We need a manual tile cutter, the score-and-snap kind, for tilers and serious home renovators who lay large porcelain and don't want water or a mains lead in a finished room. It has to cut tiles up to 600 mm long and 600 mm wide, 7 to 12 mm thick. Hard porcelain wants about 250 N on the scoring wheel and up to 1,500 N to snap. The hand should need no more than 60 N for the first and 220 N for the second. Somebody will still lean 250 N into a stubborn tile, and nothing may bend when he does. People also want repeat strips from 50 to 250 mm wide, and angles up to 45 degrees, without measuring every tile.

It gets carried up stairs, so 12 kg at most. Packed for carrying, it should take no more than 900 by 250 mm of van floor. It lives on site floors in cement dust, tile grit and damp. It must take the spare wheels our dealers already stock: carbide, 8 mm diameter, 1.5 mm thick, 2 mm bore.

Plan on 20,000 a year and a factory cost of about €45, because the shelf price has to stay under €150. We're a hand-tool maker. We can't harden or grind steel in house, and assembly is bench work with hand tools and simple jigs, so don't design anything that needs fitting by a skilled man.

**Design reasoning**

**What the tile asks of the frame**

There are two load cases. Scoring puts 250 N on a wheel that must track straight for 600 mm. Snapping puts 1,500 N beside the score, or more when someone leans on the lever. The snapping force should close inside the tool, so that the floor carries only weight and the hand's push. The largest tile, 600 x 600 x 12 mm, weighs about 10.4 kg (102 N).

**One lever for two jobs**

One lever on a sliding carriage does both jobs. The grip's middle is 302 mm from the pivot. The wheel's axle sits 44 mm behind the pivot and 56 mm below it. The breaker hangs from a hinge 25 mm behind and 29 mm below.

On a 12 mm tile the breaker bears with the lever 24° up. The hand then has a 276 mm arm against 34.5 mm, a ratio of 8.0, so 1,500 N takes 188 N. On a 7 mm tile the ratio is 9.2 and the hand gives 163 N. Scoring takes at most 250 x 59 / 290 = 51 N, with the wheel set low on a thick tile.

A breaker fixed to the lever would be simpler, but it fails. The wheel scores a 12 mm tile with the lever about 11° up, and a breaker hanging below would already have met the tile at 24°. So the breaker folds forward and parks on a magnet. Raising the lever towards its upper stop, at 56°, drives two horns on the breaker against the carriage and strips it off. It then hangs plumb.

Its two rubber pads are 18 x 30 mm, which gives 1,500 / 1,080 = 1.4 MPa on the glaze.

**Twin rails, and why they are 16 mm**

A single round rail would let the carriage roll and would stand over the score. Two rails 98 mm apart stop the roll and leave the line in view.

Snapping lifts each rail by about 670 N. Over the 771 mm between supports, a 16 mm rail bows 9.5 mm at mid-span. A 20 mm rail would cut that to 3.9 mm, but it adds 1.4 kg and takes the tool from 10.8 to 12.2 kg, over the limit. It also costs more, with larger bushes. I keep 16 mm and snap at the fence, where the carriage is about 90 mm from a support and the bow is about 1.6 mm.

The rails are bought hardened and chromed, then only cut and chamfered, since we can't harden or grind. They run in stock 16 x 28 x 37 mm ball bushes behind rubber wipers. Plain sleeves would add some 30 N of drag while scoring (200 N of lift at a friction of 0.15).

Clamped rail ends would bend the brackets, so each end sits in a blind socket on a land 2 mm long with 0.1 mm of play. That allows 0.1 / 2 = 0.05 rad of tilt. The land is right above the bracket's bolt, so the bolt is pulled straight.

**A tile that lies flat and still breaks**

A ridge standing above fixed tables would break the tile, but the tile would rock on it during scoring. Here a 4 mm ridge is fixed and two padded tables lie level with it. They sink 3 mm under the breaker.

Each table stands on six springs. Each spring is preloaded by 4.2 mm at 2.9 N/mm, or 12 N. The twelve give 145 N, which holds up the tables (16 N) and the largest tile (102 N) when it lies centred.

Under the deck a 20 mm square tube carries the ridge's load to two cross members, which the bracket bolts pass through. That closes the force loop.

**Wide tiles on a narrow base**

Tables wide enough for a 600 mm tile would break the 250 mm limit. Two 7 mm wire arms swing out instead and reach 315 mm from the cut. Their tops are level with the pads, and they fold along the base.

**Repeat widths and angles**

The fence squares the tile. A slotted bar slides across in a groove of the fence and carries an arm that turns from 0 to 60°. One knob locks the bar and a clamping lever locks the arm. The knob has two nuts. From the far one the guide stands 80 to 284 mm from the cut, and the near one brings it in past 50 mm.

**The ends of the stroke**

There are 758 mm between the brackets. Less two 21 mm buffers and a 55 mm carriage, that leaves a stroke of 661 mm. At the rear end the wheel swings into the bracket's web as the lever is lifted. Moving the bracket back would lengthen rails and base, so the web has a channel of 81 mm radius about the pivot. It clears the wheel by 1.9 mm with the stem right down. A keel below carries the web across behind the channel.

**Materials and processes at 20,000 a year**

- The base is 2 mm S355, blanked and folded. Ridge, tube and cross members are welded on before one powder coat.
- The tables are pressed from 1.2 mm DC01, with generous corner radii for the draw.
- Brackets, carriage halves, lever head, breaker, guide bar and arm are die-cast A380, with draft and even walls. Only seats, clip grooves, holes, thrust faces, the brackets' soles and the arm's pin are machined.
- The two brackets are alike, and so are the two carriage halves. That saves two dies, which the cost aim needs.
- The lever rod is 12 mm 42CrMo4. A 250 N push bends it at the head's mouth by 250 x 221.5 / 170 = 326 MPa, which mild steel would not stand.
- The fence is moulded in PA6-GF30 with 3 mm walls. Feet, buffers, wipers and grip are moulded rubber.
- Bushes, pivot pin, axle, wheel, clamping lever, magnet and fasteners are bought.

The rod screws into the head with M12, and its tip clamps a flat on the wheel's stem. This lines the wheel up with the rails and holds its height without another part.

**Putting it together**

1. Weld and coat the base, push on the feet, and fit the side arms.
2. Set the springs, lower the tables over them, and fit washers and nuts from below.
3. Drop the knob's nuts in place and screw the fence down over them.
4. Build carriage, lever head, rails, buffers and brackets as one unit on the bench. Tighten the pivot's two set screws last, so that the rails set the halves parallel.
5. Bolt the unit loosely to the base and screw in the lever rod, which holds the wheel's stem. Then drop a jig over the rails near each end of the ridge. It reaches down between them to a slot that fits over the ridge, and so holds them centred while the bolts are tightened.
6. Add the guide.

**Check against the brief**

The model that follows still lacks the change to the carriage that I call for below, and that holds up its release.

- 600 mm length: met. The wheel starts 47 mm behind the tile and runs at least 1.6 mm past its front edge.
- 600 mm width: met for a centred tile, with the arms at 315 mm against 300 mm. It is also met for a 50 mm strip: the 550 mm left over balances 275 mm from the cut, inside the arm's foot.
- 7 to 12 mm thickness: met for both wheel and breaker, snapping at the fence. On 7 mm they have 2.1 and 6.1 mm of fall before the lower stop, against rail bows of 1.4 and 1.6 mm; on 12 mm they have more.
- Hand force: met, at most 51 N of the 60 N allowed to score and 188 N of 220 N to snap at the fence.
- 250 N lean: missed. With the tables pressed down it gives about 2,500 N at the breaker and 1,125 N on each bush, which bears 1,180 N at rest. On a 7 mm tile the bow of the rails lets the lever fall further, to a ratio of about 11 and some 1,250 N on each bush, which is too much. Each carriage half must take two ball bushes, far enough apart to bear a full lean on the lower stop as well; their spacing is to be worked out and the bushes are to be tested, and they cost money, weight and longer rails, which bow more. The front bracket also moves away from the fence, which loads the tube under the deck more, and the breaker's horns have to be matched to the longer halves; both are to be worked out too. At the fence the tube under the deck would see 331 MPa if it worked alone, against 355, but 364 MPa on a 7 mm tile; there it relies on the deck welded to it, since the ridge only starts at the fence, and in mid-span on deck and ridge. The welded base, the castings and the rod's thread are to be tested. So are the wheel's axle and the stem's clamp, since a lean while scoring puts 250 x 296 / 54 = 1,370 N on the wheel.
- Strips and angles: met, past 50 mm to 284 mm against 50 to 250 mm, and 0 to 60° against 45°.
- Mass: 10.8 kg as modelled. Still to be checked with the changed carriage, which may add 1.2 kg at most, longer rails and base included.
- Packed size: 814 x 227 mm as modelled, with the guide off and the arms folded. Also to be checked again, since the longer carriage may lengthen the base by no more than 86 mm.
- Spare wheels: the 1.5 mm thickness fits the stem's 1.6 mm slot, but a free fit on the axle isn't shown. That is an m6 pin of 2.002 to 2.008 mm, so the bores of the dealers' wheels are to be measured before release, and a thinner pin chosen if they bind, with the stem's hole made to suit. The axle is a press fit, so it has to be driven out to change the wheel.
- Dust and damp: to be tested.
- Cost: not costed. Parts, tooling and labour are to be priced against the €45 before release. Stock rails and bushes, paired castings and the single coat serve it.

Weak spots I accept, except where something has to change:

- In mid-span a 7 mm tile leaves 6.1 mm of fall before the lever's lower stop, while the rails want to bow 9.5 mm. Thin tiles must be snapped at the fence.
- The lower stop catches the hand but is no rest. Even 50 N there puts 15 N·m on two short bushes and presses their end balls into the rails. A full lean would probably dent them, so the release waits for the changed carriage.
- Nothing on the base locates the brackets sideways, and their bolts leave 0.6 mm of play each way. Setting them by eye would be a fitter's work, so the jig in step 5 does it. Whoever loosens the bolts later, without the jig, has to set the wheel over the ridge by eye.
- The guide stops short of 300 mm, so halving a 600 mm tile needs a mark.

design.py (build123d, millimetres) builds the pieces and their assembly, and ends with product, the parts list, where each made piece names the folder of its shop programs. Its other words: bodies: what moves as one, the first standing still; joins: how the copies of a body hold; joints: a tree, each at 0 in the pose drawn; stops: copies that meet at the end of a range; springs: their two ends; order: each copy with the way it comes from, and how far; show: about six seconds of the product at work; carries: the load of its use; yearly: how many are made in a year; spec: the ratings, loads, sizes and flows of such a product. Part 1 of 2:

FILE: design.py
"""Manual twin-rail tile cutter, 600 mm. The fence end is the front, at -x."""
import math

from build123d import *


DRAFT = 1.5  # degrees, on die castings
CORE_DRAFT = 2.5
MOULD_DRAFT = 1

# Base and feet
BASE_L, BASE_W, BASE_H = 810, 204, 25
BASE_T, BASE_BEND_R = 2, 2
BASE_RELIEF, FLANGE_GAP = BASE_T + BASE_BEND_R, 0.3
SOLE, FOOT_WALL, FOOT_L, FOOT_H, FOOT_STEP_L, FOOT_STEP_H = 2, 2, 24, 11, 12, 16
FOOT_PINCH = 0.15  # a side, on the flange
DECK = SOLE + BASE_H

# Under the deck a spine takes the snapping load from the ridge, and two cross members hand it to the brackets' bolts
SPINE_W, SPINE_T, SPINE_R, SPINE_L = 20, 2, 3, 748
CROSS_W, CROSS_T, CROSS_L, CROSS_HOLE = 20, 3, 130, 7

# Ridge and tables
RIDGE_W, RIDGE_H, RIDGE_R, RIDGE_L = 4, 17, 1, 636
BED = DECK + RIDGE_H  # the tile lies here
TABLE_L, TABLE_W, TABLE_H, TABLE_CORNER, TABLE_EDGE = 630, 94, 7.5, 12, 4
TABLE_T = 1.2
TABLE_X, TABLE_Y = 47, 50.5
PAD_L, PAD_W, PAD_T, PAD_CORNER = 612, 82, 2, 5
TABLE_TOP = BED - PAD_T

# Table mounts
MOUNT_PITCH_X, MOUNT_PITCH_Y, SINK = 280, 56, 3
STUD_D, STUD_L = 5, 25
COLLAR_D, COLLAR_NECK, COLLAR_BORE, MOUNT_HOLE = 10.5, 8, 5.3, 9
SPRING_D, SPRING_WIRE, SPRING_COILS, SPRING_FREE = 14, 1.2, 3, 18
SPRING_L = TABLE_TOP - TABLE_T - DECK
COLLAR_L = SPRING_L + BASE_T
MOUNTS = [(i * MOUNT_PITCH_X, j * MOUNT_PITCH_Y / 2) for i in (-1, 0, 1) for j in (-1, 1)]

# Rails, end brackets and buffers
RAIL_D, RAIL_Y, RAIL_H = 16, 49, 79.5  # shafting as sold (60 HRC, hard-chromed, h6) for 16 x 28 x 37 linear ball bushes
RAIL_Z = DECK + RAIL_H
BRACKET_X, POST_R, BRACKET_EDGE = 379, 12, 2.5
LEG_IN, LEG_OUT, LEG_KNEE, ARCH_H, VALLEY_H, VALLEY_W = 27, 58, 14, 35, 41, 21  # the lever's bow and the hand pass through the valley
BRACKET_SOLE_T, BRACKET_BELLY_T, BRACKET_TOP_T = 22, 23.5, 17
WAIST_DEPTH, WAIST_FROM, WAIST_TO = 8.5, 9, 63
# With the carriage on the rear buffers, the wheel swings through a channel in the web; a keel behind it carries the web across
CHANNEL_R, CHANNEL_DEPTH, CHANNEL_W, CHANNEL_FLAT, CHANNEL_CORNER = 81, 14, 34, 12, 5
KEEL_H, KEEL_W, KEEL_FLAT, KEEL_CORNER = 8, 34, 12, 8
BRACKET_PARTING, BRACKET_WALL, BRACKET_POCKET, SOLE_STOCK = 12, 3.5, 18, 0.5
BOLT_Z, BOLT_SEAT, SEAT_W, SEAT_R, SEAT_DEPTH = 6.5, 7, 10, 3, 14  # for ISO 4017 M6 bolts
# Each rail end bears on a narrow land right over the bolt, relieved on both sides: it tilts 0.05 rad freely, and a bowed rail needs 0.042
SOCKET_D, SOCKET_LAND, SOCKET_RELIEF, SOCKET_DEPTH, SOCKET_STOCK, RAIL_END_PLAY = RAIL_D + 0.1, 2, RAIL_D + 1.2, 12, 0.3, 0.5
LAND_FROM, LAND_TO, RELIEF_W = BOLT_Z - SOCKET_LAND / 2, BOLT_Z + SOCKET_LAND / 2, 4
CROSS_HOLE_Y = BRACKET_X + BOLT_Z - SPINE_L / 2
RAIL_L, RAIL_CHAMFER = 2 * (BRACKET_X + SOCKET_DEPTH - RAIL_END_PLAY), 1
BUFFER_D, BUFFER_L, BUFFER_RINGS, BUFFER_BORE = 25, 21, 3, 15.6  # they grip the rails, and so hold them lengthwise between the posts

# Carriage: two like halves, the near one turned over, locked on the ends of the lever's pivot pin
CARRIAGE_X = -148
SLEEVE_D, SLEEVE_L = 34, 50
BUSH_D, BUSH_L, BUSH_SEAT, BUSH_STOCK = 28, 37, 28.02, 0.25  # linear ball bush in an H7 seat
CLIP_T, CLIP_B, CLIP_GAP, CLIP_GROOVE_D, CLIP_GROOVE_W = 1.2, 2.9, 5.4, 29.4, 1.3  # DIN 472 28 x 1.2 at each end of it
WIPER_D, WIPER_T, WIPER_WALL, WIPER_BORE, WIPER_TIGHT = 33, 2.5, 2.5, RAIL_D - 0.2, 0.5
DRUM_R, DRUM_STOCK, LOCK_BOSS_L, LOCK_BOSS_W = 15, 0.5, 16.5, 13
PIVOT_D, PIVOT_L, PIVOT_SEAT, PIVOT_SEAT_END = 16, 60, 16.03, 31  # ISO 8734 m6, a push fit
LOCK_D, LOCK_L, LOCK_Y = 6, 8, 22  # ISO 4026 set screws
HUB_W, SHIM_D, SHIM_T, HUB_PLAY = 26, 22, 0.5, 0.1  # DIN 988 shim rings between machined faces
DRUM_FACE = (HUB_W + HUB_PLAY) / 2 + SHIM_T
LEDGE_L, LEDGE_T = 24.5, 8.5  # the lever's lugs stop on it
STROKE_END = BRACKET_X - BUFFER_L - SLEEVE_L / 2 - WIPER_T

# Lever head: x runs along the lever from the pivot, y up the stem
LEVER_ANGLE, LEVER_LOW, LEVER_HIGH = 41, 3, 56  # above level: as it stands, and on its two stops
HUB_R, HUB_BODY, BARREL_D, BOW_W = 14, 24, 22, 25
HUB_BORE, THRUST_D, THRUST_STOCK = 16.06, 23, 0.5
LUG_FROM, LUG_TO, LUG_SPAN, LUG_RELIEF, LOW_LUG_T, HIGH_LUG_T = 9, 24, 40, 14.8, 8, 6
BOW_FRONT, BOW_IN, BOW_OUT, BOW_LOW, BOW_R, WINDOW_FRONT, WINDOW_LOW, WINDOW_R = 33, 70, 79, -41, 34, 36, -26, 19
HORN_BEND, HORN_TOP, HORN_CURL, HORN_FLOOR, HORN_RIM = 30, 56, 4, 75.5, 3
MOUTH_X, MOUTH_D, WEB_T = 80.5, 18, 4
# The breaker meets tiles of 6 to 14 mm with the lever 13 to 27 degrees up; a push straight down is multiplied by 9.5 to 7.6
HANGER_X, HANGER_Y, HANGER_R, HANGER_W = 25, -29, 7.5, 19.4
FORK_W, FORK_FRONT, FORK_BACK, FORK_TOP, FORK_WALL = 8.4, 13, 32, 6.5, 3
HANGER_PIN, HANGER_PIN_L, HANGER_HOLE = 6, 20, 6.1  # ISO 7379 shoulder screw, longer than the fork is wide
HEAD_WALL = 4.5
# The breaker lies parked against the nose, over a sunk magnet, and clears a 14 mm tile at any angle of the lever
PARK_ANGLE, NOSE_L, NOSE_T, NOSE_W, MAGNET_R, MAGNET_D, MAGNET_H, MAGNET_HOLE, MAGNET_SUNK = 77, 27, 6, 10, 22, 6, 3, 6.1, 0.2
STEM_X, STEM_BORE, STEM_BOSS = 44, 8.1, 14
ROD_BORE, ROD_BORE_END, ROD_CORE_END, TAP_END, TAP_DRILL, TAP_DRILL_END = 12.1, 66.5, 36, 47.5, 10.2, 44.5

# Stem and wheel: z runs up from the axle
STEM_D, STEM_L, STEM_TOE, STEM_TIP_D, STEM_TAPER, STEM_CHAMFER = 8, 85, 2.2, 5.6, 9, 0.5
WHEEL_Y, WHEEL_D, WHEEL_T, AXLE_D, AXLE_L = -56, 8, 1.5, 2, 6  # carbide wheel 8 x 1.5 x 2
WHEEL_SLOT, WHEEL_SLOT_END, AXLE_SEAT = 1.6, 5, 1.98
# The stem stands set for tiles of 8 mm and more. Let right down it scores from 4 mm, and the wheel still stops short of the ridge
FLAT_DEPTH, FLAT_FROM, FLAT_TO, FLAT_RUNOUT = 1, 48, 62.5, 3

# Lever rod and grip: z runs out from the rod's tip, and from the grip's mouth
ROD_D, ROD_L, ROD_X = 12, 290, STEM_X + STEM_D / 2 - FLAT_DEPTH
DOG_D, DOG_L, THREAD_D, THREAD_PITCH, THREAD_END = 6.5, 3, ROD_D, 1.75, 22  # M12, run out without a relief
ROD_CHAMFER, KNURL_L = 1, 45
GRIP_X, GRIP_L, GRIP_D, GRIP_NECK, GRIP_GUARD, GRIP_COLLAR_D, GRIP_COLLAR_L = 253, 98, 33, 24, 32, 16, 11
GRIP_NECK_Z, GRIP_SWELL_Z, GRIP_RINGS, GRIP_END_R = 20, 52, (73, 80.5, 88), 4
GRIP_BORE, GRIP_DEPTH = 10.5, ROD_X + ROD_L - GRIP_X  # 80 Shore A, stretched over the knurl, since it tightens the rod

# Breaker: z runs up from its pivot, y across the machine
BREAKER_L, BREAKER_SPAN, SOLE_L, SOLE_T, SOLE_CORNER, WING_RIB, WING_RIB_TOP = 34, 90, 22, 4.5, 3, 5, -11
STALK_R, STALK_W, STRIKER_D, STRIKER_L, STRIKER_HOLE, BREAKER_HOLE = 6.5, 7, 3, 10, 3.05, 6.1
SHOE_L, SHOE_W, SHOE_T, SHOE_CORNER, SHOE_Y, SHOE_SUNK, SHOE_PLAY = 18, 30, 3, 2, 28, 1.5, 0.1  # rubber pads, 80 Shore A, in pockets
TRIP_L, TRIP_W, TRIP_TOP = 4, 7, -20  # as the lever is raised to its stop, these horns meet the sleeves and strip the breaker off its magnet
SOLE_Z = SHOE_T - SHOE_SUNK - BREAKER_L
NOSE = Pos(HANGER_X, HANGER_Y) * Rot(0, 0, 90 - PARK_ANGLE - DRAFT) * Pos(0, STALK_R)  # in the head: the face that the parked stalk lies on
MAGNET_SEAT = NOSE * Pos(-MAGNET_R, 0) * Rot(-90, 0, 0)
STRIKER_SEAT = Rot(0, DRAFT, 0) * Pos(-STALK_R, 0, -MAGNET_R) * Rot(0, 90, 0)  # in the breaker

# Fence: x runs back from the face that the tile meets
FENCE_X, FENCE_W, FENCE_L, FENCE_H, FENCE_CORNER = -270, 64, 194, 23, 2.5
GROOVE_X, GROOVE_W, GROOVE_FLOOR, GROOVE_DRAFT = -41.5, 35.2, 20, 5
NOTCH_W, NOTCH_L, NOTCH_VEE = 9, 21, 4
FENCE_SCREW_Y, WELL_D, NUT_Y = 67, 10, 84  # with the knob in the near nut, the guide reaches in to the narrowest strips
# Two pegs, in a hole and a slot of the deck, set the fence square and take the tile's thrust
PEG_X, PEG_Y, PEG_D, PEG_L, PEG_CORE, PEG_HOLE, PEG_SLOT = -13, 80, 7.85, 3, 4, 8, 1
HEXAGON_STANDOFF_M = 6  # the knob's nuts, shut in between fence and deck
HEXAGON_STANDOFF_L = 15
HEXAGON_STANDOFF_AF = 10
HEXAGON_STANDOFF_DEPTH = 7.5  # from each end, so right through
STANDOFF_PLAY = 0.3
FENCE_WALL, FENCE_RIB, FENCE_RIBS_Y, WELL_FLOOR = 3, 2, (20, 45), 4
TICK_W, TICK_DEPTH, TICK_PITCH, TICK_L = 0.8, 0.3, 5, 4

# Guide bar: y runs out from the level of the arm's pivot
BAR_W, BAR_T, BAR_END, SLOT_W, SLOT_FROM, SLOT_TO = 35, 6, -232, 6.6, -210, -6
CRANK_FROM, CRANK_TO, CRANK_LOW, CRANK_TOP, CRANK_DROP, SWING_R = 5, 27, 7, 14, 54, 49
CRANK_LEAN = 3  # degrees; less than the groove's wall, so the crank's foot runs into the groove for narrow strips
TONGUE_T, EYE_R, CLAMP_BOSS_R = 7, 6.3, 8.5
ARM_PIVOT_X, CLAMP_R, GUIDE_Y = 106.5, 25, 194
BAR_X, BAR_Z = FENCE_X + GROOVE_X, DECK + GROOVE_FLOOR

# Angle arm: x runs along it from its pivot
ARM_ANGLE, ARM_RANGE, ARM_T, ARM_DROP, ARM_EDGE, ARM_BACK = 51, 60, 4, 9, -10, 6
ARM_HEEL = [(-19, 4), (-7, ARM_EDGE)]
ARM_TIP = [(229, ARM_EDGE), (237, -6), (217, ARM_BACK)]
ARM_PLATE = [(60, ARM_BACK), (31, 14), (24, 28), (-1, 42), (-26, 33), (-42, 22), (-46, 12), (-18, 12)]
ARM_WALL, ARM_CHANNEL = 3, 45
ARM_PIN_D, ARM_PIN_L, ARM_PIN_STOCK, ARM_PIN_HOLE = 5.96, 6, 0.3, 6  # a milled pin in a reamed hole
INDEX_ANGLE, DIAL_STEP, DIAL_R, DIAL_LONG_R, DIAL_TICK_W = 158, 5, 37, 33, 0.5  # ticks on the plate's rim, read against a mark on the bar

# Clamping lever, M6 x 12
CLAMP_L, CLAMP_H, CLAMP_HUB_D, CLAMP_HUB_H, CLAMP_SEAT_D, CLAMP_SEAT_H, CLAMP_CORE_D, CLAMP_STUD, CLAMP_TURN = 45, 30, 14, 20, 10, 4, 6.5, 12, 66

# Knob
KNOB_D, KNOB_H, KNOB_HUB_D, KNOB_HUB_H, KNOB_SCOOP_R, KNOB_WAIST = 31, 17, 13, 9, 30, 11
KNOB_BOLT_L, KNOB_BOLT_Z, KNOB_WALL = 30, 10, 2.5

# Side supports
WIRE_D, WIRE_BEND_R, SUPPORT_REACH, SUPPORT_X, SUPPORT_ANGLES = 7, 9, 210, 5, (-23.5, 51)
WIRE_HEAD_D, WIRE_HEAD_H, HEAD_SLOT_L, HEAD_SLOT_W = 9, 1.6, 9, 2  # the short leg's end is upset, and turns in a slot of the flange
SUPPORT_Z = BED - WIRE_D / 2  # the wire's top is brought up level with pads and ridge
SUPPORT_Y = BASE_W / 2 + WIRE_D / 2
SADDLE_L, SADDLE_W, SADDLE_T, SADDLE_Z, SADDLE_HOLES, SADDLE_CORNER = 34, 12, 1.2, 13, 22, 2.5
HEAD_SLOT_Z = SADDLE_Z - (SADDLE_W + HEAD_SLOT_W) / 2
WIRE_END = HEAD_SLOT_Z - WIRE_HEAD_H / 2
SADDLE_PINCH = 0.4  # its feet stand off the flange, so the screws pinch the wire and it stays where it is swung
SADDLE_GAP, SADDLE_H, SADDLE_CROWN_R = WIRE_D + 0.2, WIRE_D - SADDLE_PINCH, 2.9
TIP_D, TIP_H, TIP_FLOOR, TIP_BORE = 10.5, 10, 2, 6.5

# ISO metric fasteners: clearance hole, across flats, nut height, lock nut height
CLEAR = {4: 4.5, 5: 5.5, 6: 6.6}
FLATS = {4: 7, 5: 8, 6: 10}
NUT_H = {4: 3.2, 5: 4.7, 6: 5.2}
LOCK_NUT_H = {4: 5, 5: 6.2, 6: 7}
HEX_HEAD_H = 4  # ISO 4017 M6
WASHER_T = {5: 1, 6: 1.6}

UP = (Align.CENTER, Align.CENTER, Align.MIN)
DOWN = (Align.CENTER, Align.CENTER, Align.MAX)
SIDES = (-1, 1)


def outline(*corners):
    """A polygon; a corner (x, y, r) is rounded."""
    with BuildSketch(mode=Mode.PRIVATE) as shape:
        Polygon(*[c[:2] for c in corners], align=None)
        for x, y, r in (c for c in corners if len(c) > 2):
            fillet(shape.vertices().sort_by_distance((x, y, 0))[0], r)
    return shape.sketch


def both_sides(half):
    """The corners of an outline that is symmetric about x = 0, from those of its right half."""
    return [*half, *[(-x, *rest) for x, *rest in reversed(half)]]


def oblong(length, width, *radius):
    """A rectangle about the origin, with rounded corners if a radius is given."""
    return outline(*both_sides([(length / 2, s * width / 2, *radius) for s in SIDES]))


def drafted(profile, up, down=0, at=0, angle=DRAFT):
    """The profile at the parting level z = at, narrowing as it goes up and down from there."""
    with BuildPart(mode=Mode.PRIVATE) as body:
        for way, depth in ((1, up), (-1, down)):
            if depth:
                with BuildPart() as half:
                    extrude(profile, depth, dir=(0, 0, way))
                    draft(half.faces().sort_by(Axis.Z)[1:-1], Plane((0, 0, 0), z_dir=(0, 0, way)), angle)
    return Pos(0, 0, at) * body.part


def core(profile, depth, at=0, angle=CORE_DRAFT, radius=1):
    """What a die's core takes out: drafted, with a rounded tip. It points up from z = at, or down if depth is negative."""
    with BuildPart(mode=Mode.PRIVATE) as body:
        add(drafted(profile, max(depth, 0), max(-depth, 0), at, angle))
        fillet(body.edges().group_by(Axis.Z)[-1 if depth > 0 else 0], radius)
    return body.part


def turned(*corners):
    """A solid of revolution about z from its (radius, z) corners."""
    with BuildPart(mode=Mode.PRIVATE) as body:
        with BuildSketch(Plane.XZ):
            add(outline(*corners))
        revolve(axis=Axis.Z)
    return body.part


def slope(depth, angle=DRAFT):
    return depth * math.tan(math.radians(angle))


def drill_point(d):
    return slope(d / 2, 31)


def drilled(d, depth):
    """A blind hole up from z = 0, with the drill's point."""
    return turned((0, 0), (d / 2, 0), (d / 2, depth), (0, depth + drill_point(d)))


def base_holes():
    """(diameter, x, y) of the holes in the deck."""
    return [
        *[(MOUNT_HOLE, TABLE_X + x, s * TABLE_Y + y) for s in SIDES for x, y in MOUNTS],
        *[(CLEAR[6], e * (BRACKET_X + BOLT_Z), s * RAIL_Y) for e in SIDES for s in SIDES],
        *[(CLEAR[5], BAR_X, s * FENCE_SCREW_Y) for s in SIDES],
        (PEG_HOLE, FENCE_X + PEG_X, -PEG_Y),
    ]


def make_base():
    with BuildPart() as base:
        for plane, width, span, wing in (
            (Plane.YZ, BASE_W, BASE_L, BASE_L),
            (Plane.XZ, BASE_L, BASE_W, BASE_W - 2 * (BASE_T + FLANGE_GAP)),
        ):
            with BuildSketch(plane):  # deck and two flanges
                with Locations((0, -BASE_H)):
                    RectangleRounded(width, 2 * BASE_H, BASE_BEND_R + BASE_T)
                    RectangleRounded(width - 2 * BASE_T, 2 * (BASE_H - BASE_T), BASE_BEND_R, mode=Mode.SUBTRACT)
                Rectangle(width, BASE_H, align=(Align.CENTER, Align.MAX), mode=Mode.INTERSECT)
            extrude(amount=span / 2 - BASE_RELIEF, both=True)
            with BuildSketch(plane):  # below the reliefs the flanges close the corners
                with Locations((0, -(BASE_H + BASE_RELIEF) / 2)), GridLocations(width - BASE_T, 0, 2, 1):
                    Rectangle(BASE_T, BASE_H - BASE_RELIEF)
            extrude(amount=wing / 2, both=True)
        for d, x, y in base_holes():
            with Locations((x, y)):
                Hole(d / 2)
        with BuildSketch():
            with Locations((FENCE_X + PEG_X, PEG_Y)):
                SlotCenterToCenter(PEG_SLOT, PEG_HOLE, rotation=90)
        extrude(amount=-BASE_T, mode=Mode.SUBTRACT)
        with BuildSketch(Plane.XZ):
            with Locations((SUPPORT_X, SADDLE_Z - DECK)), GridLocations(SADDLE_HOLES, 0, 2, 1):
                Circle(CLEAR[4] / 2)
            with Locations((SUPPORT_X, HEAD_SLOT_Z - DECK)):
                SlotOverall(HEAD_SLOT_L, HEAD_SLOT_W)
        extrude(amount=BASE_W, both=True, mode=Mode.SUBTRACT)
    return base.part


def make_spine():
    with BuildPart() as spine:
        with BuildSketch(Plane.YZ):
            RectangleRounded(SPINE_W, SPINE_W, SPINE_R)
            RectangleRounded(SPINE_W - 2 * SPINE_T, SPINE_W - 2 * SPINE_T, SPINE_R - SPINE_T, mode=Mode.SUBTRACT)
        extrude(amount=SPINE_L / 2, both=True)
    return spine.part


def make_cross_member():
    """An equal angle along x; the leg along y lies against the deck, the spine butts on the other."""
    with BuildPart() as cross:
        with BuildSketch(Plane.YZ):
            add(corner(0, CROSS_T, CROSS_W))
        extrude(amount=CROSS_L / 2, both=True)
        with Locations((0, CROSS_HOLE_Y)), GridLocations(2 * RAIL_Y, 0, 2, 1):
            Hole(CROSS_HOLE / 2)
    return cross.part


def corner(outer, inner, length, radius=None):
    """An L along +x and +y, between two distances from the axes."""
    heel = (outer, outer, radius) if radius else (outer, outer)
    return outline(heel, (length, outer), (length, inner), (inner, inner), (inner, length), (outer, length))


def make_foot():
    with BuildPart() as foot:
        extrude(corner(-FOOT_WALL, BASE_T + FOOT_WALL, FOOT_L, 2 * FOOT_WALL), FOOT_H)
        extrude(corner(-FOOT_WALL, BASE_T + FOOT_WALL, FOOT_STEP_L, 2 * FOOT_WALL), FOOT_STEP_H)
        slot = Pos(0, 0, SOLE) * corner(FOOT_PINCH, BASE_T - FOOT_PINCH, FOOT_L)
        extrude(slot, FOOT_STEP_H, mode=Mode.SUBTRACT)
    return foot.part


def make_ridge():
    with BuildPart() as ridge:
        with BuildSketch(Plane.YZ):
            RectangleRounded(RIDGE_W, RIDGE_H, RIDGE_R)
        extrude(amount=RIDGE_L)
    return ridge.part


def table_form(inset, height=TABLE_H):
    """The table's outside (inset 0) or inside (inset one thickness) as a solid."""
    with BuildPart(mode=Mode.PRIVATE) as form:
        with BuildSketch(Plane.XY.offset(-height)):
            RectangleRounded(TABLE_L - 2 * inset, TABLE_W - 2 * inset, TABLE_CORNER - inset)
        extrude(amount=height - inset)
        fillet(form.edges().group_by(Axis.Z)[-1], TABLE_EDGE - inset)
    return form.part

def make_table():
    with BuildPart() as table:
        add(table_form(0))
        add(table_form(TABLE_T), mode=Mode.SUBTRACT)
        with Locations(*MOUNTS):
            Hole(STUD_D / 2)  # for M5 self-clinching studs
    return table.part


def make_pad():
    with BuildPart() as pad:
        with BuildSketch():
            RectangleRounded(PAD_L, PAD_W, PAD_CORNER)
        extrude(amount=PAD_T)
    return pad.part


def make_collar():
    """Slides in the deck; its shoulder ends the table's way down."""
    with BuildPart() as collar:
        Cylinder(COLLAR_NECK / 2, COLLAR_L, align=UP)
        with Locations((0, 0, BASE_T + SINK)):
            Cylinder(COLLAR_D / 2, SPRING_L - SINK, align=UP)
        Hole(COLLAR_BORE / 2)
    return collar.part


def make_spring():
    return ring(SPRING_D - 2 * SPRING_WIRE, SPRING_D, SPRING_L)

def wheel_channel():
    """In the bracket: the room that the wheel sweeps about the lever's pivot at the end of the stroke."""
    mouth = CHANNEL_R - CHANNEL_DEPTH
    half = [(0, CHANNEL_W / 2 + slope(mouth, 2 * CORE_DRAFT)), (mouth, CHANNEL_W / 2), (CHANNEL_R, CHANNEL_FLAT / 2, CHANNEL_CORNER)]
    disc = turned(*[(r, -z, *rest) for r, z, *rest in half], *reversed(half))
    return Pos(0, RAIL_H, STROKE_END - BRACKET_X) * Rot(0, 90, 0) * disc


def bracket_casting():
    """x across the machine, y up from the deck, z outward from the face that the buffers meet."""
    side, inner, top = RAIL_Y + POST_R, RAIL_Y - POST_R, RAIL_H + POST_R
    with BuildSketch() as front:
        add(outline(*both_sides([(LEG_IN + 2, ARCH_H, 8), (LEG_IN, -SOLE_STOCK, 3), (LEG_OUT, -SOLE_STOCK, 3), (side, LEG_KNEE, 20),
                                 (side, RAIL_H), (inner, RAIL_H), (inner, RAIL_H - 10, 8), (VALLEY_W, VALLEY_H, 14)])))
        with Locations((0, RAIL_H)), GridLocations(2 * RAIL_Y, 0, 2, 1):
            Circle(POST_R)
    with BuildPart() as bracket:
        add(drafted(front.sketch, BRACKET_PARTING, BRACKET_PARTING, at=BRACKET_PARTING))
        keel = outline(*both_sides([(KEEL_FLAT / 2, ARCH_H - KEEL_H, KEEL_CORNER), (KEEL_W / 2, ARCH_H + 1)]))
        add(drafted(keel, BRACKET_PARTING, at=BRACKET_PARTING))
        with BuildSketch(Plane.ZY):  # the bowed outer face
            with BuildLine():
                bow = ThreePointArc((BRACKET_SOLE_T, -2), (BRACKET_BELLY_T, 30), (BRACKET_TOP_T, top + 1))
                Polyline(bow @ 1, (0, top + 1), (0, -2), bow @ 0)
            make_face()
        extrude(amount=side + 1, both=True, mode=Mode.INTERSECT)
        fillet(bracket.faces().filter_by(GeomType.CYLINDER).sort_by(SortBy.AREA)[-1].edges(), BRACKET_EDGE)
        with BuildSketch(Plane.ZY):  # the waist between foot and socket
            add(outline((0, WAIST_FROM), (WAIST_DEPTH, WAIST_FROM + 13, 25), (WAIST_DEPTH, WAIST_TO - 3, 7), (0, WAIST_TO)))
        extrude(amount=side + 1, both=True, mode=Mode.SUBTRACT)
        add(wheel_channel(), mode=Mode.SUBTRACT)
        w, floor, roof = BRACKET_WALL, BOLT_SEAT + 0.2, RAIL_H - POST_R + 1
        leg = [(LEG_IN + w + 1, floor, 2), (LEG_OUT - 1, floor, 2), (side - w, LEG_KNEE + 2), (side - w, roof, 2),
               (inner + w, roof, 2), (VALLEY_W + w + 1, VALLEY_H - 1, 3), (LEG_IN + w + 2, ARCH_H - 2, 6)]
        pocket = core(outline(*leg), BRACKET_POCKET)
        add([pocket, pocket.mirror(Plane.YZ)], mode=Mode.SUBTRACT)
        with Locations((0, RAIL_H)), GridLocations(2 * RAIL_Y, 0, 2, 1):
            mouth = SOCKET_D / 2 - SOCKET_STOCK
            Cone(mouth, mouth - slope(SOCKET_DEPTH, CORE_DRAFT), SOCKET_DEPTH - SOCKET_STOCK, align=UP, mode=Mode.SUBTRACT)
    return bracket.part


def make_bracket():
    with BuildPart() as bracket:
        add(bracket_casting())
        split(bisect_by=Plane.ZX)  # the milled sole
        with GridLocations(2 * RAIL_Y, 0, 2, 1):
            with Locations((0, RAIL_H)):
                Cylinder(SOCKET_D / 2, SOCKET_DEPTH, align=UP, mode=Mode.SUBTRACT)
                Cylinder(SOCKET_RELIEF / 2, LAND_FROM, align=UP, mode=Mode.SUBTRACT)
            with Locations((0, RAIL_H, LAND_TO)):
                Cylinder(SOCKET_RELIEF / 2, RELIEF_W, align=UP, mode=Mode.SUBTRACT)
            with Locations(Pos(0, 0, BOLT_Z) * Rot(-90, 0, 0)):
                Cylinder(CLEAR[6] / 2, LEG_KNEE, align=UP, mode=Mode.SUBTRACT)
        with BuildSketch():  # milled seats for the bolt heads
            with Locations((0, BOLT_SEAT + SEAT_R)), GridLocations(2 * RAIL_Y, 0, 2, 1):
                SlotCenterToCenter(SEAT_W, 2 * SEAT_R)
        extrude(amount=SEAT_DEPTH, mode=Mode.SUBTRACT)
    return bracket.part


def make_rail():
    return pin(RAIL_D, RAIL_L, RAIL_CHAMFER)


def make_buffer():
    with BuildPart() as buffer:
        Cylinder(BUFFER_D / 2, BUFFER_L, align=UP)
        fillet(buffer.edges().filter_by(GeomType.CIRCLE), 0.6)
        with Locations(*[(0, 0, k * BUFFER_L / BUFFER_RINGS) for k in range(1, BUFFER_RINGS)]):
            Torus(BUFFER_D / 2 + 0.4, 0.9, mode=Mode.SUBTRACT)
        Hole(BUFFER_BORE / 2)
    return buffer.part


def carriage_casting():
    """One half: x along its sleeve, z from the sleeve's axis toward the lever."""
    reach = RAIL_Y - DRUM_FACE + DRUM_STOCK
    with BuildSketch() as drum:
        Circle(DRUM_R)
        RectangleRounded(LEDGE_L, LEDGE_T, 2, align=(Align.MIN, Align.CENTER))
        RectangleRounded(LOCK_BOSS_L, LOCK_BOSS_W, 2.5, align=(Align.MAX, Align.CENTER))
    with BuildPart() as carriage:
        add(drafted(drum.sketch, reach))
        with Locations(Rot(0, 90, 0)):
            Cylinder(SLEEVE_D / 2, SLEEVE_L)
            mouth, half = BUSH_D / 2 - BUSH_STOCK, SLEEVE_L / 2
            add(turned((0, -half), (mouth, -half), (mouth - slope(half, 1), 0), (mouth, half), (0, half)), mode=Mode.SUBTRACT)
        mouth, floor = PIVOT_SEAT / 2 - BUSH_STOCK, RAIL_Y - PIVOT_SEAT_END + DRUM_STOCK
        add(turned((0, floor), (mouth - slope(reach - floor, CORE_DRAFT), floor, 1), (mouth, reach), (0, reach)), mode=Mode.SUBTRACT)
    return carriage.part


def make_carriage():
    with BuildPart() as carriage:
        add(carriage_casting())
        split(bisect_by=Plane.XY.offset(RAIL_Y - DRUM_FACE), keep=Keep.BOTTOM)  # the milled face
        Cylinder(BUSH_SEAT / 2, SLEEVE_L, rotation=(0, 90, 0), mode=Mode.SUBTRACT)
        with GridLocations(BUSH_L + CLIP_GROOVE_W, 0, 2, 1):
            Cylinder(CLIP_GROOVE_D / 2, CLIP_GROOVE_W, rotation=(0, 90, 0), mode=Mode.SUBTRACT)
        with Locations((0, 0, RAIL_Y - PIVOT_SEAT_END)):
            Cylinder(PIVOT_SEAT / 2, PIVOT_SEAT_END, align=UP, mode=Mode.SUBTRACT)
        with Locations(Pos(0, 0, RAIL_Y - LOCK_Y) * Rot(0, -90, 0)):
            Cylinder(LOCK_D / 2, LOCK_BOSS_L, align=UP, mode=Mode.SUBTRACT)  # M6
    return carriage.part


def make_wiper():
    """Closes a sleeve against grit."""
    seat, depth = (BUSH_D + WIPER_TIGHT) / 2, (SLEEVE_L - BUSH_L) / 2 - CLIP_GROOVE_W - 0.4
    with BuildPart() as wiper:
        add(turned((WIPER_BORE / 2, -WIPER_T), (WIPER_D / 2, -WIPER_T, 0.8), (WIPER_D / 2, 0), (seat, 0), (seat, depth - 1), (seat - 0.4, depth),
                   (seat - WIPER_WALL + slope(depth), depth), (seat - WIPER_WALL, 0.3), (WIPER_BORE / 2, 0.3)))
    return wiper.part


def nose(along, up=0):
    """(x, y) in the head of a point so far along the nose from the hanger, and so far above its face."""
    return tuple((NOSE * Pos(-along, up)).position)[:2]


def head_cores():
    """What the die's two slides form, by the way that each draws out."""
    # The fork, which also hollows the barrel
    far, w = 2 * BOW_LOW, HEAD_WALL
    out, back = slope(HANGER_Y - far), slope(FORK_TOP - HANGER_Y)
    fork = outline((FORK_FRONT - out, far), (FORK_BACK + out, far), (FORK_BACK - back, FORK_TOP, 2), (FORK_FRONT + back, FORK_TOP, 2))
    hollow = outline((WINDOW_FRONT, far), (BOW_OUT + 4, far), (BOW_OUT + 2, -MOUTH_D / 2 - 2), (BOW_IN + w + 0.5, -MOUTH_D / 2 - 2, 1.5),
                     (BOW_IN + w - 0.5, WINDOW_LOW - w, WINDOW_R - 2), (WINDOW_FRONT + 2, WINDOW_LOW - w, 2))
    below = []
    for side, width in ((fork, FORK_W), (hollow, BOW_W - 2 * w)):
        with BuildPart(mode=Mode.PRIVATE) as blade:
            extrude(side, BOW_W, both=True)
            with BuildSketch(Plane.ZY):
                add(outline(*both_sides([(width / 2 + out, far), (width / 2 - back, FORK_TOP)])))
            extrude(amount=2 * BOW_OUT, both=True, mode=Mode.INTERSECT)
        below.append(blade.part)
    rod = turned((0, ROD_CORE_END), (4, ROD_CORE_END, 1), (4.7, ROD_BORE_END), (5.3, ROD_BORE_END + 1), (5.7, MOUTH_X), (0, MOUTH_X))
    half, top = BOW_W / 2 - HORN_RIM, HORN_TOP - HORN_RIM
    horn = core(outline(*both_sides([(half, MOUTH_D / 2 + 1, 2), (half, top, half - 0.5)])), -10, at=HORN_FLOOR + 10)
    along = Rot(0, 90, 0)
    return {"-Y": below, "+X": [along * rod, along * horn]}


def head_lugs():
    """Two bars across the hub, whose ends meet the carriage's ledges: one from above, one from below."""
    face = LEDGE_T / 2 - slope(RAIL_Y)  # lugs and ledges have the same draft, so they meet flat
    with BuildPart(mode=Mode.PRIVATE) as lugs:
        for angle, s, t in ((LEVER_LOW, 1, LOW_LUG_T), (LEVER_HIGH, -1, HIGH_LUG_T)):
            bar = outline((LUG_FROM, s * face), (LUG_TO, s * face, 1), (LUG_TO, s * (face + t), 3), (LUG_FROM, s * (face + t)))
            add(Rot(0, 0, -angle) * drafted(bar, LUG_SPAN / 2, LUG_SPAN / 2))
        with Locations(Pos(0, 0, HUB_BODY / 2), Rot(180, 0, 0) * Pos(0, 0, HUB_BODY / 2)):
            Cone(LUG_RELIEF, LUG_RELIEF + slope(HUB_BODY), HUB_BODY, align=UP, mode=Mode.SUBTRACT)  # room for the drums
    return lugs.part


def head_casting():
    x, y, r, front = HANGER_X, HANGER_Y, HANGER_R, FORK_FRONT - FORK_WALL
    bow = outline(
        (BOW_OUT, BOW_LOW, BOW_R), (BOW_OUT, HORN_BEND, 90), (BOW_OUT + HORN_CURL, HORN_TOP + 2), (BOW_IN + HORN_CURL, HORN_TOP + 2), (BOW_IN, HORN_BEND, 98),
        (BOW_IN, WINDOW_LOW, WINDOW_R), (BOW_FRONT, WINDOW_LOW, 1), (BOW_FRONT, BOW_LOW, 1))
    cheeks = outline((front, -4), (front, -HUB_R - 3.5, 0.8), (front - 3, -HUB_R - 3.5), (*nose(x - front - 1, 0.5), 1), (*nose(r - 1, 0.5), 1),
                     (x - r, y - r + 1.5, r - 1), (WINDOW_FRONT, BOW_LOW + 0.5), (WINDOW_FRONT, -4))
    seat = outline(nose(x - front - 3), (*nose(NOSE_L), 0.5), (*nose(NOSE_L, NOSE_T), 2), nose(x - front - 3, NOSE_T))
    webs = (outline(nose(NOSE_L - 1, 2), nose(x - front - 3, 2), (front + 1, -HUB_R / 2), (-HUB_R / 2, -HUB_R / 2)),  # over the nose, and behind the stem
            outline((STEM_X + STEM_BOSS / 2 - 1.5, 0), (STEM_X + STEM_BOSS / 2 - 1.5, WINDOW_LOW - 1), (BOW_IN + 1, WINDOW_LOW - 1, 10), (BOW_IN + 1, 0)))
    with BuildPart() as head:
        add(drafted(bow, HUB_W / 2, HUB_W / 2))  # bow and thumb horn
        with BuildSketch(Plane.ZY):
            with Locations((0, HORN_TOP)):
                RectangleRounded(BOW_W, 3 * HORN_TOP, BOW_W / 2 - 0.5, align=(Align.CENTER, Align.MAX))
        extrude(amount=2 * BOW_OUT, both=True, mode=Mode.INTERSECT)
        for side, width in ((cheeks, HANGER_W), (seat, NOSE_W), *((web, WEB_T) for web in webs)):
            add(drafted(side, width / 2, width / 2))
        with Locations(Rot(0, 90, 0)):
            Cylinder(BARREL_D / 2, BOW_IN + 2, align=UP)
            Cylinder(MOUTH_D / 2, MOUTH_X, align=UP)
        with Locations(Pos(STEM_X, 0) * Rot(90, 0, 0)):
            r, h = STEM_BOSS / 2, BARREL_D / 2 + 1.5
            add(turned((0, -h - 0.5), (r, -h, 1), (r, h, 1), (0, h + 0.5)))
        body, half, r = HUB_BODY / 2, HUB_W / 2 + THRUST_STOCK, THRUST_D / 2
        add(turned((0, -half), (r, -half), (r, -body), (HUB_R - slope(body), -body, 1), (HUB_R, 0), (HUB_R - slope(body), body, 1), (r, body), (r, half), (0, half)))
        add(head_lugs())
        r = HUB_BORE / 2 - 0.3
        add(turned((0, -half), (r, -half), (r - slope(half, CORE_DRAFT), 0), (r, half), (0, half)), mode=Mode.SUBTRACT)
        for cores in head_cores().values():
            add(cores, mode=Mode.SUBTRACT)
    return head.part


def make_head():
    with BuildPart() as head:
        add(head_casting())
        Hole(HUB_BORE / 2)
        with Locations(Pos(0, 0, HUB_W / 2), Rot(180, 0, 0) * Pos(0, 0, HUB_W / 2)):
            Cylinder(THRUST_D / 2 + 1, 2 * THRUST_STOCK, align=UP, mode=Mode.SUBTRACT)  # the milled thrust faces
        with Locations((HANGER_X, HANGER_Y)):
            Hole(HANGER_HOLE / 2)
        with Locations(Pos(STEM_X, 0) * Rot(90, 0, 0)):
            Hole(STEM_BORE / 2)
        with Locations(Rot(0, 90, 0)):  # the rod's guide bore and its M12 thread
            d, t, step = TAP_DRILL / 2, THREAD_D / 2, ROD_BORE_END - drill_point(ROD_BORE - THREAD_D)
            add(turned((0, TAP_DRILL_END - drill_point(TAP_DRILL)), (d, TAP_DRILL_END), (d, TAP_END), (t, TAP_END), (t, step),
                       (ROD_BORE / 2, ROD_BORE_END), (ROD_BORE / 2, MOUTH_X), (0, MOUTH_X)), mode=Mode.SUBTRACT)
        with Locations(MAGNET_SEAT):
            add(drilled(MAGNET_HOLE, MAGNET_H + MAGNET_SUNK), mode=Mode.SUBTRACT)
    return head.part


def make_stem():
    top = STEM_L - STEM_TOE
    with BuildPart() as stem:
        add(turned((0, -STEM_TOE), (STEM_TIP_D / 2, -STEM_TOE), (STEM_D / 2, STEM_TAPER - STEM_TOE), (STEM_D / 2, top - STEM_CHAMFER), (STEM_D / 2 - STEM_CHAMFER, top), (0, top)))
        with BuildSketch(Plane.XZ):  # the flat that the rod's tip clamps
            with Locations((STEM_D / 2 - FLAT_DEPTH + FLAT_RUNOUT, (FLAT_FROM + FLAT_TO) / 2)):
                SlotCenterToCenter(FLAT_TO - FLAT_FROM, 2 * FLAT_RUNOUT, rotation=90)
            Circle(AXLE_SEAT / 2)
        extrude(amount=STEM_D, both=True, mode=Mode.SUBTRACT)
        with Locations((0, 0, WHEEL_SLOT_END)):
            Box(STEM_D, WHEEL_SLOT, STEM_TAPER, align=DOWN, mode=Mode.SUBTRACT)
    return stem.part


def rod_profile():
    """(radius, z) from the tip to the far end."""
    rod, c = ROD_D / 2, ROD_CHAMFER
    return [(DOG_D / 2, 0), (DOG_D / 2, DOG_L), (rod - c, DOG_L), (rod, DOG_L + c), (rod, ROD_L - c), (rod - c, ROD_L)]


def make_rod():
    """Screws into the head with M12 and locks the stem; knurled under the grip."""
    with BuildPart() as rod:
        add(turned((0, 0), *rod_profile(), (0, ROD_L)))
    return rod.part


def make_grip():
    r, depth = GRIP_D / 2, GRIP_DEPTH
    with BuildPart() as grip:
        with BuildSketch(Plane.XZ) as section:
            with BuildLine():
                swell = Spline((GRIP_GUARD / 2, GRIP_COLLAR_L + 1), (GRIP_NECK / 2, GRIP_NECK_Z), (r, GRIP_SWELL_Z), tangents=[(-1, 1), (0, 1), (0, 1)])
                Polyline(swell @ 1, (r, GRIP_L), (0, GRIP_L), (0, depth), (GRIP_BORE / 2, depth), (GRIP_BORE / 2, 0), (GRIP_COLLAR_D / 2, 0),
                         (GRIP_COLLAR_D / 2, GRIP_COLLAR_L), (GRIP_GUARD / 2, GRIP_COLLAR_L), swell @ 0)
            make_face()
            fillet(section.vertices().sort_by_distance((r, GRIP_L, 0))[0], GRIP_END_R)
            with Locations(*[(r, z) for z in GRIP_RINGS]):
                Circle(0.7, mode=Mode.SUBTRACT)
        revolve(axis=Axis.Z)
    return grip.part


def breaker_casting():
    tip, height = BREAKER_SPAN / 2, -SOLE_Z
    with BuildPart() as stalk:  # round about its pivot
        with BuildSketch(Plane.XZ):
            add(outline(*both_sides([(STALK_R + slope(height), SOLE_Z), (STALK_R - slope(STALK_R), STALK_R, STALK_R - 0.1)])))
        extrude(amount=STALK_W, both=True)
        add(drafted(oblong(2 * SOLE_L, STALK_W + 2 * slope(height, DRAFT / 2)), height + STALK_R + 1, at=SOLE_Z, angle=DRAFT / 2), mode=Mode.INTERSECT)
    with BuildPart() as breaker:
        add(drafted(oblong(WING_RIB, BREAKER_SPAN - 4), height, at=SOLE_Z))  # the wings' rib
        with BuildSketch(Plane.YZ):
            add(outline(*both_sides([(tip, SOLE_Z), (tip, SOLE_Z + SOLE_T + 1), (STALK_W / 2, WING_RIB_TOP)])))
        extrude(amount=SOLE_L, both=True, mode=Mode.INTERSECT)
        add(drafted(oblong(SOLE_L, BREAKER_SPAN, SOLE_CORNER), SOLE_T, at=SOLE_Z))
        add(stalk.part)
        with Locations(((TRIP_L - SOLE_L) / 2 + 0.3, 0)), GridLocations(0, BREAKER_SPAN - TRIP_W - 2 * SOLE_CORNER, 1, 2):
            add(core(oblong(TRIP_L, TRIP_W, 1.5), TRIP_TOP - SOLE_Z, at=SOLE_Z, angle=DRAFT))
        with BuildSketch(Plane.XY.offset(SOLE_Z)):
            with GridLocations(0, 2 * SHOE_Y, 1, 2):
                RectangleRounded(SHOE_L + 2 * SHOE_PLAY, SHOE_W + 2 * SHOE_PLAY, SHOE_CORNER)
        extrude(amount=SHOE_SUNK, mode=Mode.SUBTRACT)
    return breaker.part


def make_breaker():
    with BuildPart() as breaker:
        add(breaker_casting())
        with Locations(Rot(90, 0, 0)):
            Hole(BREAKER_HOLE / 2)
        with Locations(STRIKER_SEAT):
            add(drilled(STRIKER_HOLE, STRIKER_L), mode=Mode.SUBTRACT)  # a steel pin for the magnet to hold
    return breaker.part


def make_breaker_pad():
    with BuildPart() as shoe:
        with BuildSketch():
            RectangleRounded(SHOE_L, SHOE_W, SHOE_CORNER)
        extrude(amount=SHOE_T)
    return shoe.part

def ticks(x, first, last):
    """A scale along y, its marks running from x toward -x; every second one is long."""
    with BuildSketch(mode=Mode.PRIVATE) as scale:
        for pitch, length in ((TICK_PITCH, TICK_L), (2 * TICK_PITCH, 1.6 * TICK_L)):
            with Locations(*[(x - length / 2, y) for y in range(first, last + 1, pitch)]):
                Rectangle(length, TICK_W)
    return scale.sketch

def make_fence():
    end, w, notch = FENCE_L / 2, FENCE_WALL, NOTCH_W / 2
    plan = outline((0, end, FENCE_CORNER), (-FENCE_W, end, FENCE_CORNER), (-FENCE_W, -end, FENCE_CORNER), (0, -end, FENCE_CORNER),
                   (0, -notch - NOTCH_VEE), (-NOTCH_VEE, -notch), (-NOTCH_L, -notch, 1), (-NOTCH_L, notch, 1), (-NOTCH_VEE, notch), (0, notch + NOTCH_VEE))
    land, rib = GROOVE_X + GROOVE_W / 2, FENCE_RIB / 2
    with BuildPart() as fence:
        add(drafted(plan, FENCE_H, angle=MOULD_DRAFT))
        with Locations((GROOVE_X, 0)):
            add(drafted(oblong(GROOVE_W, FENCE_L), FENCE_H, at=GROOVE_FLOOR, angle=-GROOVE_DRAFT), mode=Mode.SUBTRACT)
        near, far = FENCE_RIBS_Y  # cored from below, between ribs
        for x0, x1, roof, spans in (
            (w - FENCE_W, land - rib, GROOVE_FLOOR - w, [(-near + rib, near - rib), (near + rib, far - rib), (far + rib, end - w)]),
            (land + rib, -w, FENCE_H - w, [(notch + w, far - rib), (far + rib, PEG_Y - rib), (PEG_Y + rib, end - w)]),
        ):
            for y0, y1 in spans:
                cell = core(outline((x0, y0, 2), (x1, y0, 2), (x1, y1, 2), (x0, y1, 2)), roof, angle=MOULD_DRAFT)
                add([cell, cell.mirror(Plane.XZ)], mode=Mode.SUBTRACT)
        with Locations(*[(GROOVE_X, s * FENCE_SCREW_Y) for s in SIDES]):
            Cone(WELL_D / 2 + 2, WELL_D / 2 + 2.4, GROOVE_FLOOR - w, align=UP)
            with Locations((0, 0, WELL_FLOOR)):
                Cone(WELL_D / 2 - 0.3, WELL_D / 2, GROOVE_FLOOR - WELL_FLOOR, align=UP, mode=Mode.SUBTRACT)
            Hole(CLEAR[5] / 2)
        with Locations((PEG_X, 0)), GridLocations(0, 2 * PEG_Y, 1, 2):
            r, bore, roof = PEG_D / 2, PEG_CORE / 2, FENCE_H - w
            add(turned((0, -PEG_L), (r - 0.5, -PEG_L), (r, -BASE_T), (r, 0), (r + slope(roof, MOULD_DRAFT), roof), (0, roof)))
            add(turned((0, -PEG_L), (bore + slope(roof, MOULD_DRAFT), -PEG_L), (bore, roof, 0.5), (0, roof)), mode=Mode.SUBTRACT)
        with BuildSketch(mode=Mode.PRIVATE) as socket:
            RegularPolygon(HEXAGON_STANDOFF_AF / 2 + STANDOFF_PLAY, 6, major_radius=False)
        with Locations(*[(GROOVE_X, s * NUT_Y) for s in SIDES]):
            Cone(7.5, 7.8, GROOVE_FLOOR - w, align=UP)
            add(drafted(socket.sketch, HEXAGON_STANDOFF_L + STANDOFF_PLAY, angle=MOULD_DRAFT / 2), mode=Mode.SUBTRACT)
            Hole(CLEAR[6] / 2)
        with BuildSketch(Plane.XY.offset(FENCE_H)):
            add(ticks(-2, 10, 90))
            mirror(about=Plane.XZ)
        extrude(amount=-TICK_DEPTH, mode=Mode.SUBTRACT)
    return fence.part


def bar_underside():
    """(x, z) along the underside of bar, crank and tongue, where the die parts."""
    return [(-2 * BAR_W, 0), (BAR_W / 2, 0), (BAR_W / 2 + slope(CRANK_LOW, CRANK_LEAN), CRANK_LOW), (CRANK_DROP, CRANK_LOW), (CRANK_DROP + 2, 0), (2 * ARM_PIVOT_X, 0)]


def guide_bar_casting():
    half, p = BAR_W / 2, ARM_PIVOT_X
    with BuildSketch() as crank:
        add(outline((-half, CRANK_FROM), (p, CRANK_FROM), (p, CRANK_TO), (-half, CRANK_TO, 2)))
        with Locations((p, 0)):
            Circle(SWING_R, mode=Mode.SUBTRACT)  # room for the arm's plate
    with BuildSketch() as tongue:
        add(outline((CRANK_DROP, CRANK_FROM + 0.5), (p - EYE_R + 1, CRANK_FROM + 0.5, 1), (p - EYE_R, -EYE_R, EYE_R - 0.5), (p + EYE_R, -EYE_R, EYE_R - 0.5),
                    (p + CLAMP_BOSS_R + 1, CLAMP_R + CLAMP_BOSS_R + 0.5, CLAMP_BOSS_R), (p - CLAMP_BOSS_R, CLAMP_R + CLAMP_BOSS_R + 0.5, 6),
                    (p - 2 * CLAMP_BOSS_R, CRANK_TO - 0.5, 6), (CRANK_DROP, CRANK_TO - 0.5)))
    with BuildSketch() as slot:
        with Locations((0, (SLOT_FROM + SLOT_TO) / 2)):
            SlotCenterToCenter(SLOT_TO - SLOT_FROM, SLOT_W + 2 * slope(BAR_T, CORE_DRAFT), rotation=90)
    with BuildPart() as bar:
        add(drafted(outline((-half, BAR_END, 3), (half, BAR_END, 3), (half, CRANK_FROM + 2), (-half, CRANK_FROM + 2)), BAR_T))
        add(drafted(crank.sketch, CRANK_TOP))
        add(drafted(tongue.sketch, TONGUE_T))
        with BuildSketch(Plane.XZ):
            add(outline(*bar_underside(), (2 * p, -BAR_T), (-2 * BAR_W, -BAR_T)))
        extrude(amount=-BAR_END, both=True, mode=Mode.SUBTRACT)
        add(drafted(slot.sketch, 0, BAR_T, at=BAR_T, angle=CORE_DRAFT), mode=Mode.SUBTRACT)
        hollow = outline((4 - half, CRANK_FROM + 4, 2), (half - 3, CRANK_FROM + 4, 2), (half - 3, CRANK_TO - 4, 2), (4 - half, CRANK_TO - 4, 2))
        add(core(hollow, CRANK_LOW), mode=Mode.SUBTRACT)
        with Locations((p, CLAMP_R, TONGUE_T)):
            Cone(2, 2.25, TONGUE_T - 2.5, align=DOWN, mode=Mode.SUBTRACT)  # lead for the tap drill
        with BuildSketch(Plane.XY.offset(BAR_T)):
            add(ticks(half - 2, SLOT_FROM, SLOT_TO))
        extrude(amount=-TICK_DEPTH, mode=Mode.SUBTRACT)
        with Locations(Pos(p, 0, CRANK_TOP) * Rot(0, 0, INDEX_ANGLE) * Pos(SWING_R + TICK_L / 2, 0)):
            Box(3 * TICK_L, DIAL_TICK_W, 2 * TICK_DEPTH, mode=Mode.SUBTRACT)  # the mark that the arm's ticks are read by
    return bar.part


def make_guide_bar():
    with BuildPart() as bar:
        add(guide_bar_casting())
        for y, d in ((0, ARM_PIN_HOLE), (CLAMP_R, 6)):  # the arm's pivot, and M6 for the clamping lever
            with Locations((ARM_PIVOT_X, y)):
                Hole(d / 2)
    return bar.part


def angle_arm_casting():
    inner = ARM_EDGE + ARM_WALL
    (hx, hy), (kx, ky) = ARM_HEEL
    plate = [(x, y, 2) for x, y in (*ARM_HEEL, *ARM_TIP, *ARM_PLATE)]
    wall = [(hx, hy), *plate[1:5], (ARM_CHANNEL, ARM_BACK), (ARM_CHANNEL, inner + ARM_WALL, 2), (3 * EYE_R, inner + ARM_WALL, 4), (1.5 * EYE_R, inner, 4),
            (kx + 1, inner, 1), (hx + 4, hy)]
    short = math.degrees((SLOT_W - 6) / 2 / CLAMP_R)  # so that the slot's ends meet the M6 stud at exactly 0 and ARM_RANGE
    with BuildSketch() as slot:
        with BuildLine(mode=Mode.PRIVATE) as way:
            CenterArc((0, 0), CLAMP_R, 90 - ARM_RANGE + short, ARM_RANGE - 2 * short)
        SlotArc(way.edge(), SLOT_W + 2 * slope(ARM_T, CORE_DRAFT))
    with BuildPart() as arm:
        add(drafted(outline(*plate), ARM_T))
        add(drafted(outline(*wall), 0, ARM_DROP))  # the face that the tile meets
        (tip, _), (end, _) = ARM_TIP[1:]
        start, back = ARM_CHANNEL + ARM_WALL, ARM_BACK - ARM_WALL
        channel = outline((start, inner, 2), (tip - 4, inner, 2), (end - 1, back, 2), (start, back, 2))
        add(core(channel, ARM_DROP, at=-ARM_DROP), mode=Mode.SUBTRACT)
        add(drafted(slot.sketch, 0, ARM_T, at=ARM_T, angle=CORE_DRAFT), mode=Mode.SUBTRACT)
        r = ARM_PIN_D / 2 + ARM_PIN_STOCK
        Cone(r, r + slope(ARM_PIN_L), ARM_PIN_L, align=DOWN)
        for angle in range(0, ARM_RANGE + 1, DIAL_STEP):  # every third tick is long
            with Locations(Rot(0, 0, INDEX_ANGLE - angle) * Pos(DIAL_R if angle % (3 * DIAL_STEP) else DIAL_LONG_R, 0, ARM_T)):
                Box(SWING_R, DIAL_TICK_W, 2 * TICK_DEPTH, align=(Align.MIN, Align.CENTER, Align.CENTER), mode=Mode.SUBTRACT)
    return arm.part


def make_angle_arm():
    with BuildPart() as arm:
        add(angle_arm_casting())
        with Locations((0, 0, -ARM_DROP)):
            add(ring(ARM_PIN_D, ARM_PIN_D + 2, ARM_DROP), mode=Mode.SUBTRACT)  # the milled pin
    return arm.part


def knob_bolt():
    return Pos(0, 0, KNOB_BOLT_Z) * hex_bolt(KNOB_BOLT_L)


def make_knob():
    with BuildSketch() as lobes:
        Circle(KNOB_D / 2)
        with PolarLocations(KNOB_WAIST + KNOB_SCOOP_R, 3, 60):
            Circle(KNOB_SCOOP_R, mode=Mode.SUBTRACT)
        fillet(lobes.vertices(), 2)
    inside, outside = KNOB_HUB_D / 2 + 2, KNOB_D / 2 - KNOB_WALL
    hollow = outline((inside, 0, 6), (inside - 3, 7, 1), (outside, 3.5, 1.5), (outside, -3.5, 1.5), (inside - 3, -7, 1))
    with BuildPart() as knob:
        add(drafted(lobes.sketch, KNOB_H - KNOB_HUB_H, at=KNOB_HUB_H, angle=MOULD_DRAFT))
        with Locations((0, 0, KNOB_H - 1.5 * KNOB_D)):
            Sphere(1.5 * KNOB_D, rotation=(90, 0, 0), mode=Mode.INTERSECT)  # domed top
        Cone(KNOB_HUB_D / 2, KNOB_HUB_D / 2 + 1, KNOB_HUB_H, align=UP)
        with Locations((0, 0, KNOB_HUB_H)), PolarLocations(0, 3):
            add(core(hollow, 4.5, radius=0.6), mode=Mode.SUBTRACT)
        add(knob_bolt(), mode=Mode.SUBTRACT)
    return knob.part


def make_support():
    with BuildPart() as support:
        with BuildLine(Plane.XZ):
            FilletPolyline((0, WIRE_END), (0, SUPPORT_Z), (SUPPORT_REACH, SUPPORT_Z), (SUPPORT_REACH, TIP_FLOOR), radius=WIRE_BEND_R)
        with BuildSketch(Plane.XY.offset(WIRE_END)):
            Circle(WIRE_D / 2)
        sweep()
        with Locations((0, 0, HEAD_SLOT_Z)):
            Cylinder(WIRE_HEAD_D / 2, WIRE_HEAD_H)
    return support.part


def make_saddle():
    t, half = SADDLE_T, SADDLE_GAP / 2
    with BuildPart() as saddle:
        with BuildSketch(Plane.XZ):
            add(outline(*both_sides([(half, SADDLE_H, SADDLE_CROWN_R), (half, 0, 2 * t), (SADDLE_L / 2, 0), (SADDLE_L / 2, t), (half + t, t, t), (half + t, SADDLE_H + t, SADDLE_CROWN_R + t)])))
        extrude(amount=SADDLE_W / 2, both=True)
        upright = saddle.edges().filter_by(Axis.Z).group_by(Axis.X)
        fillet(upright[0] + upright[-1], SADDLE_CORNER)
        with GridLocations(SADDLE_HOLES, 0, 2, 1):
            Hole(CLEAR[4] / 2)
    return saddle.part
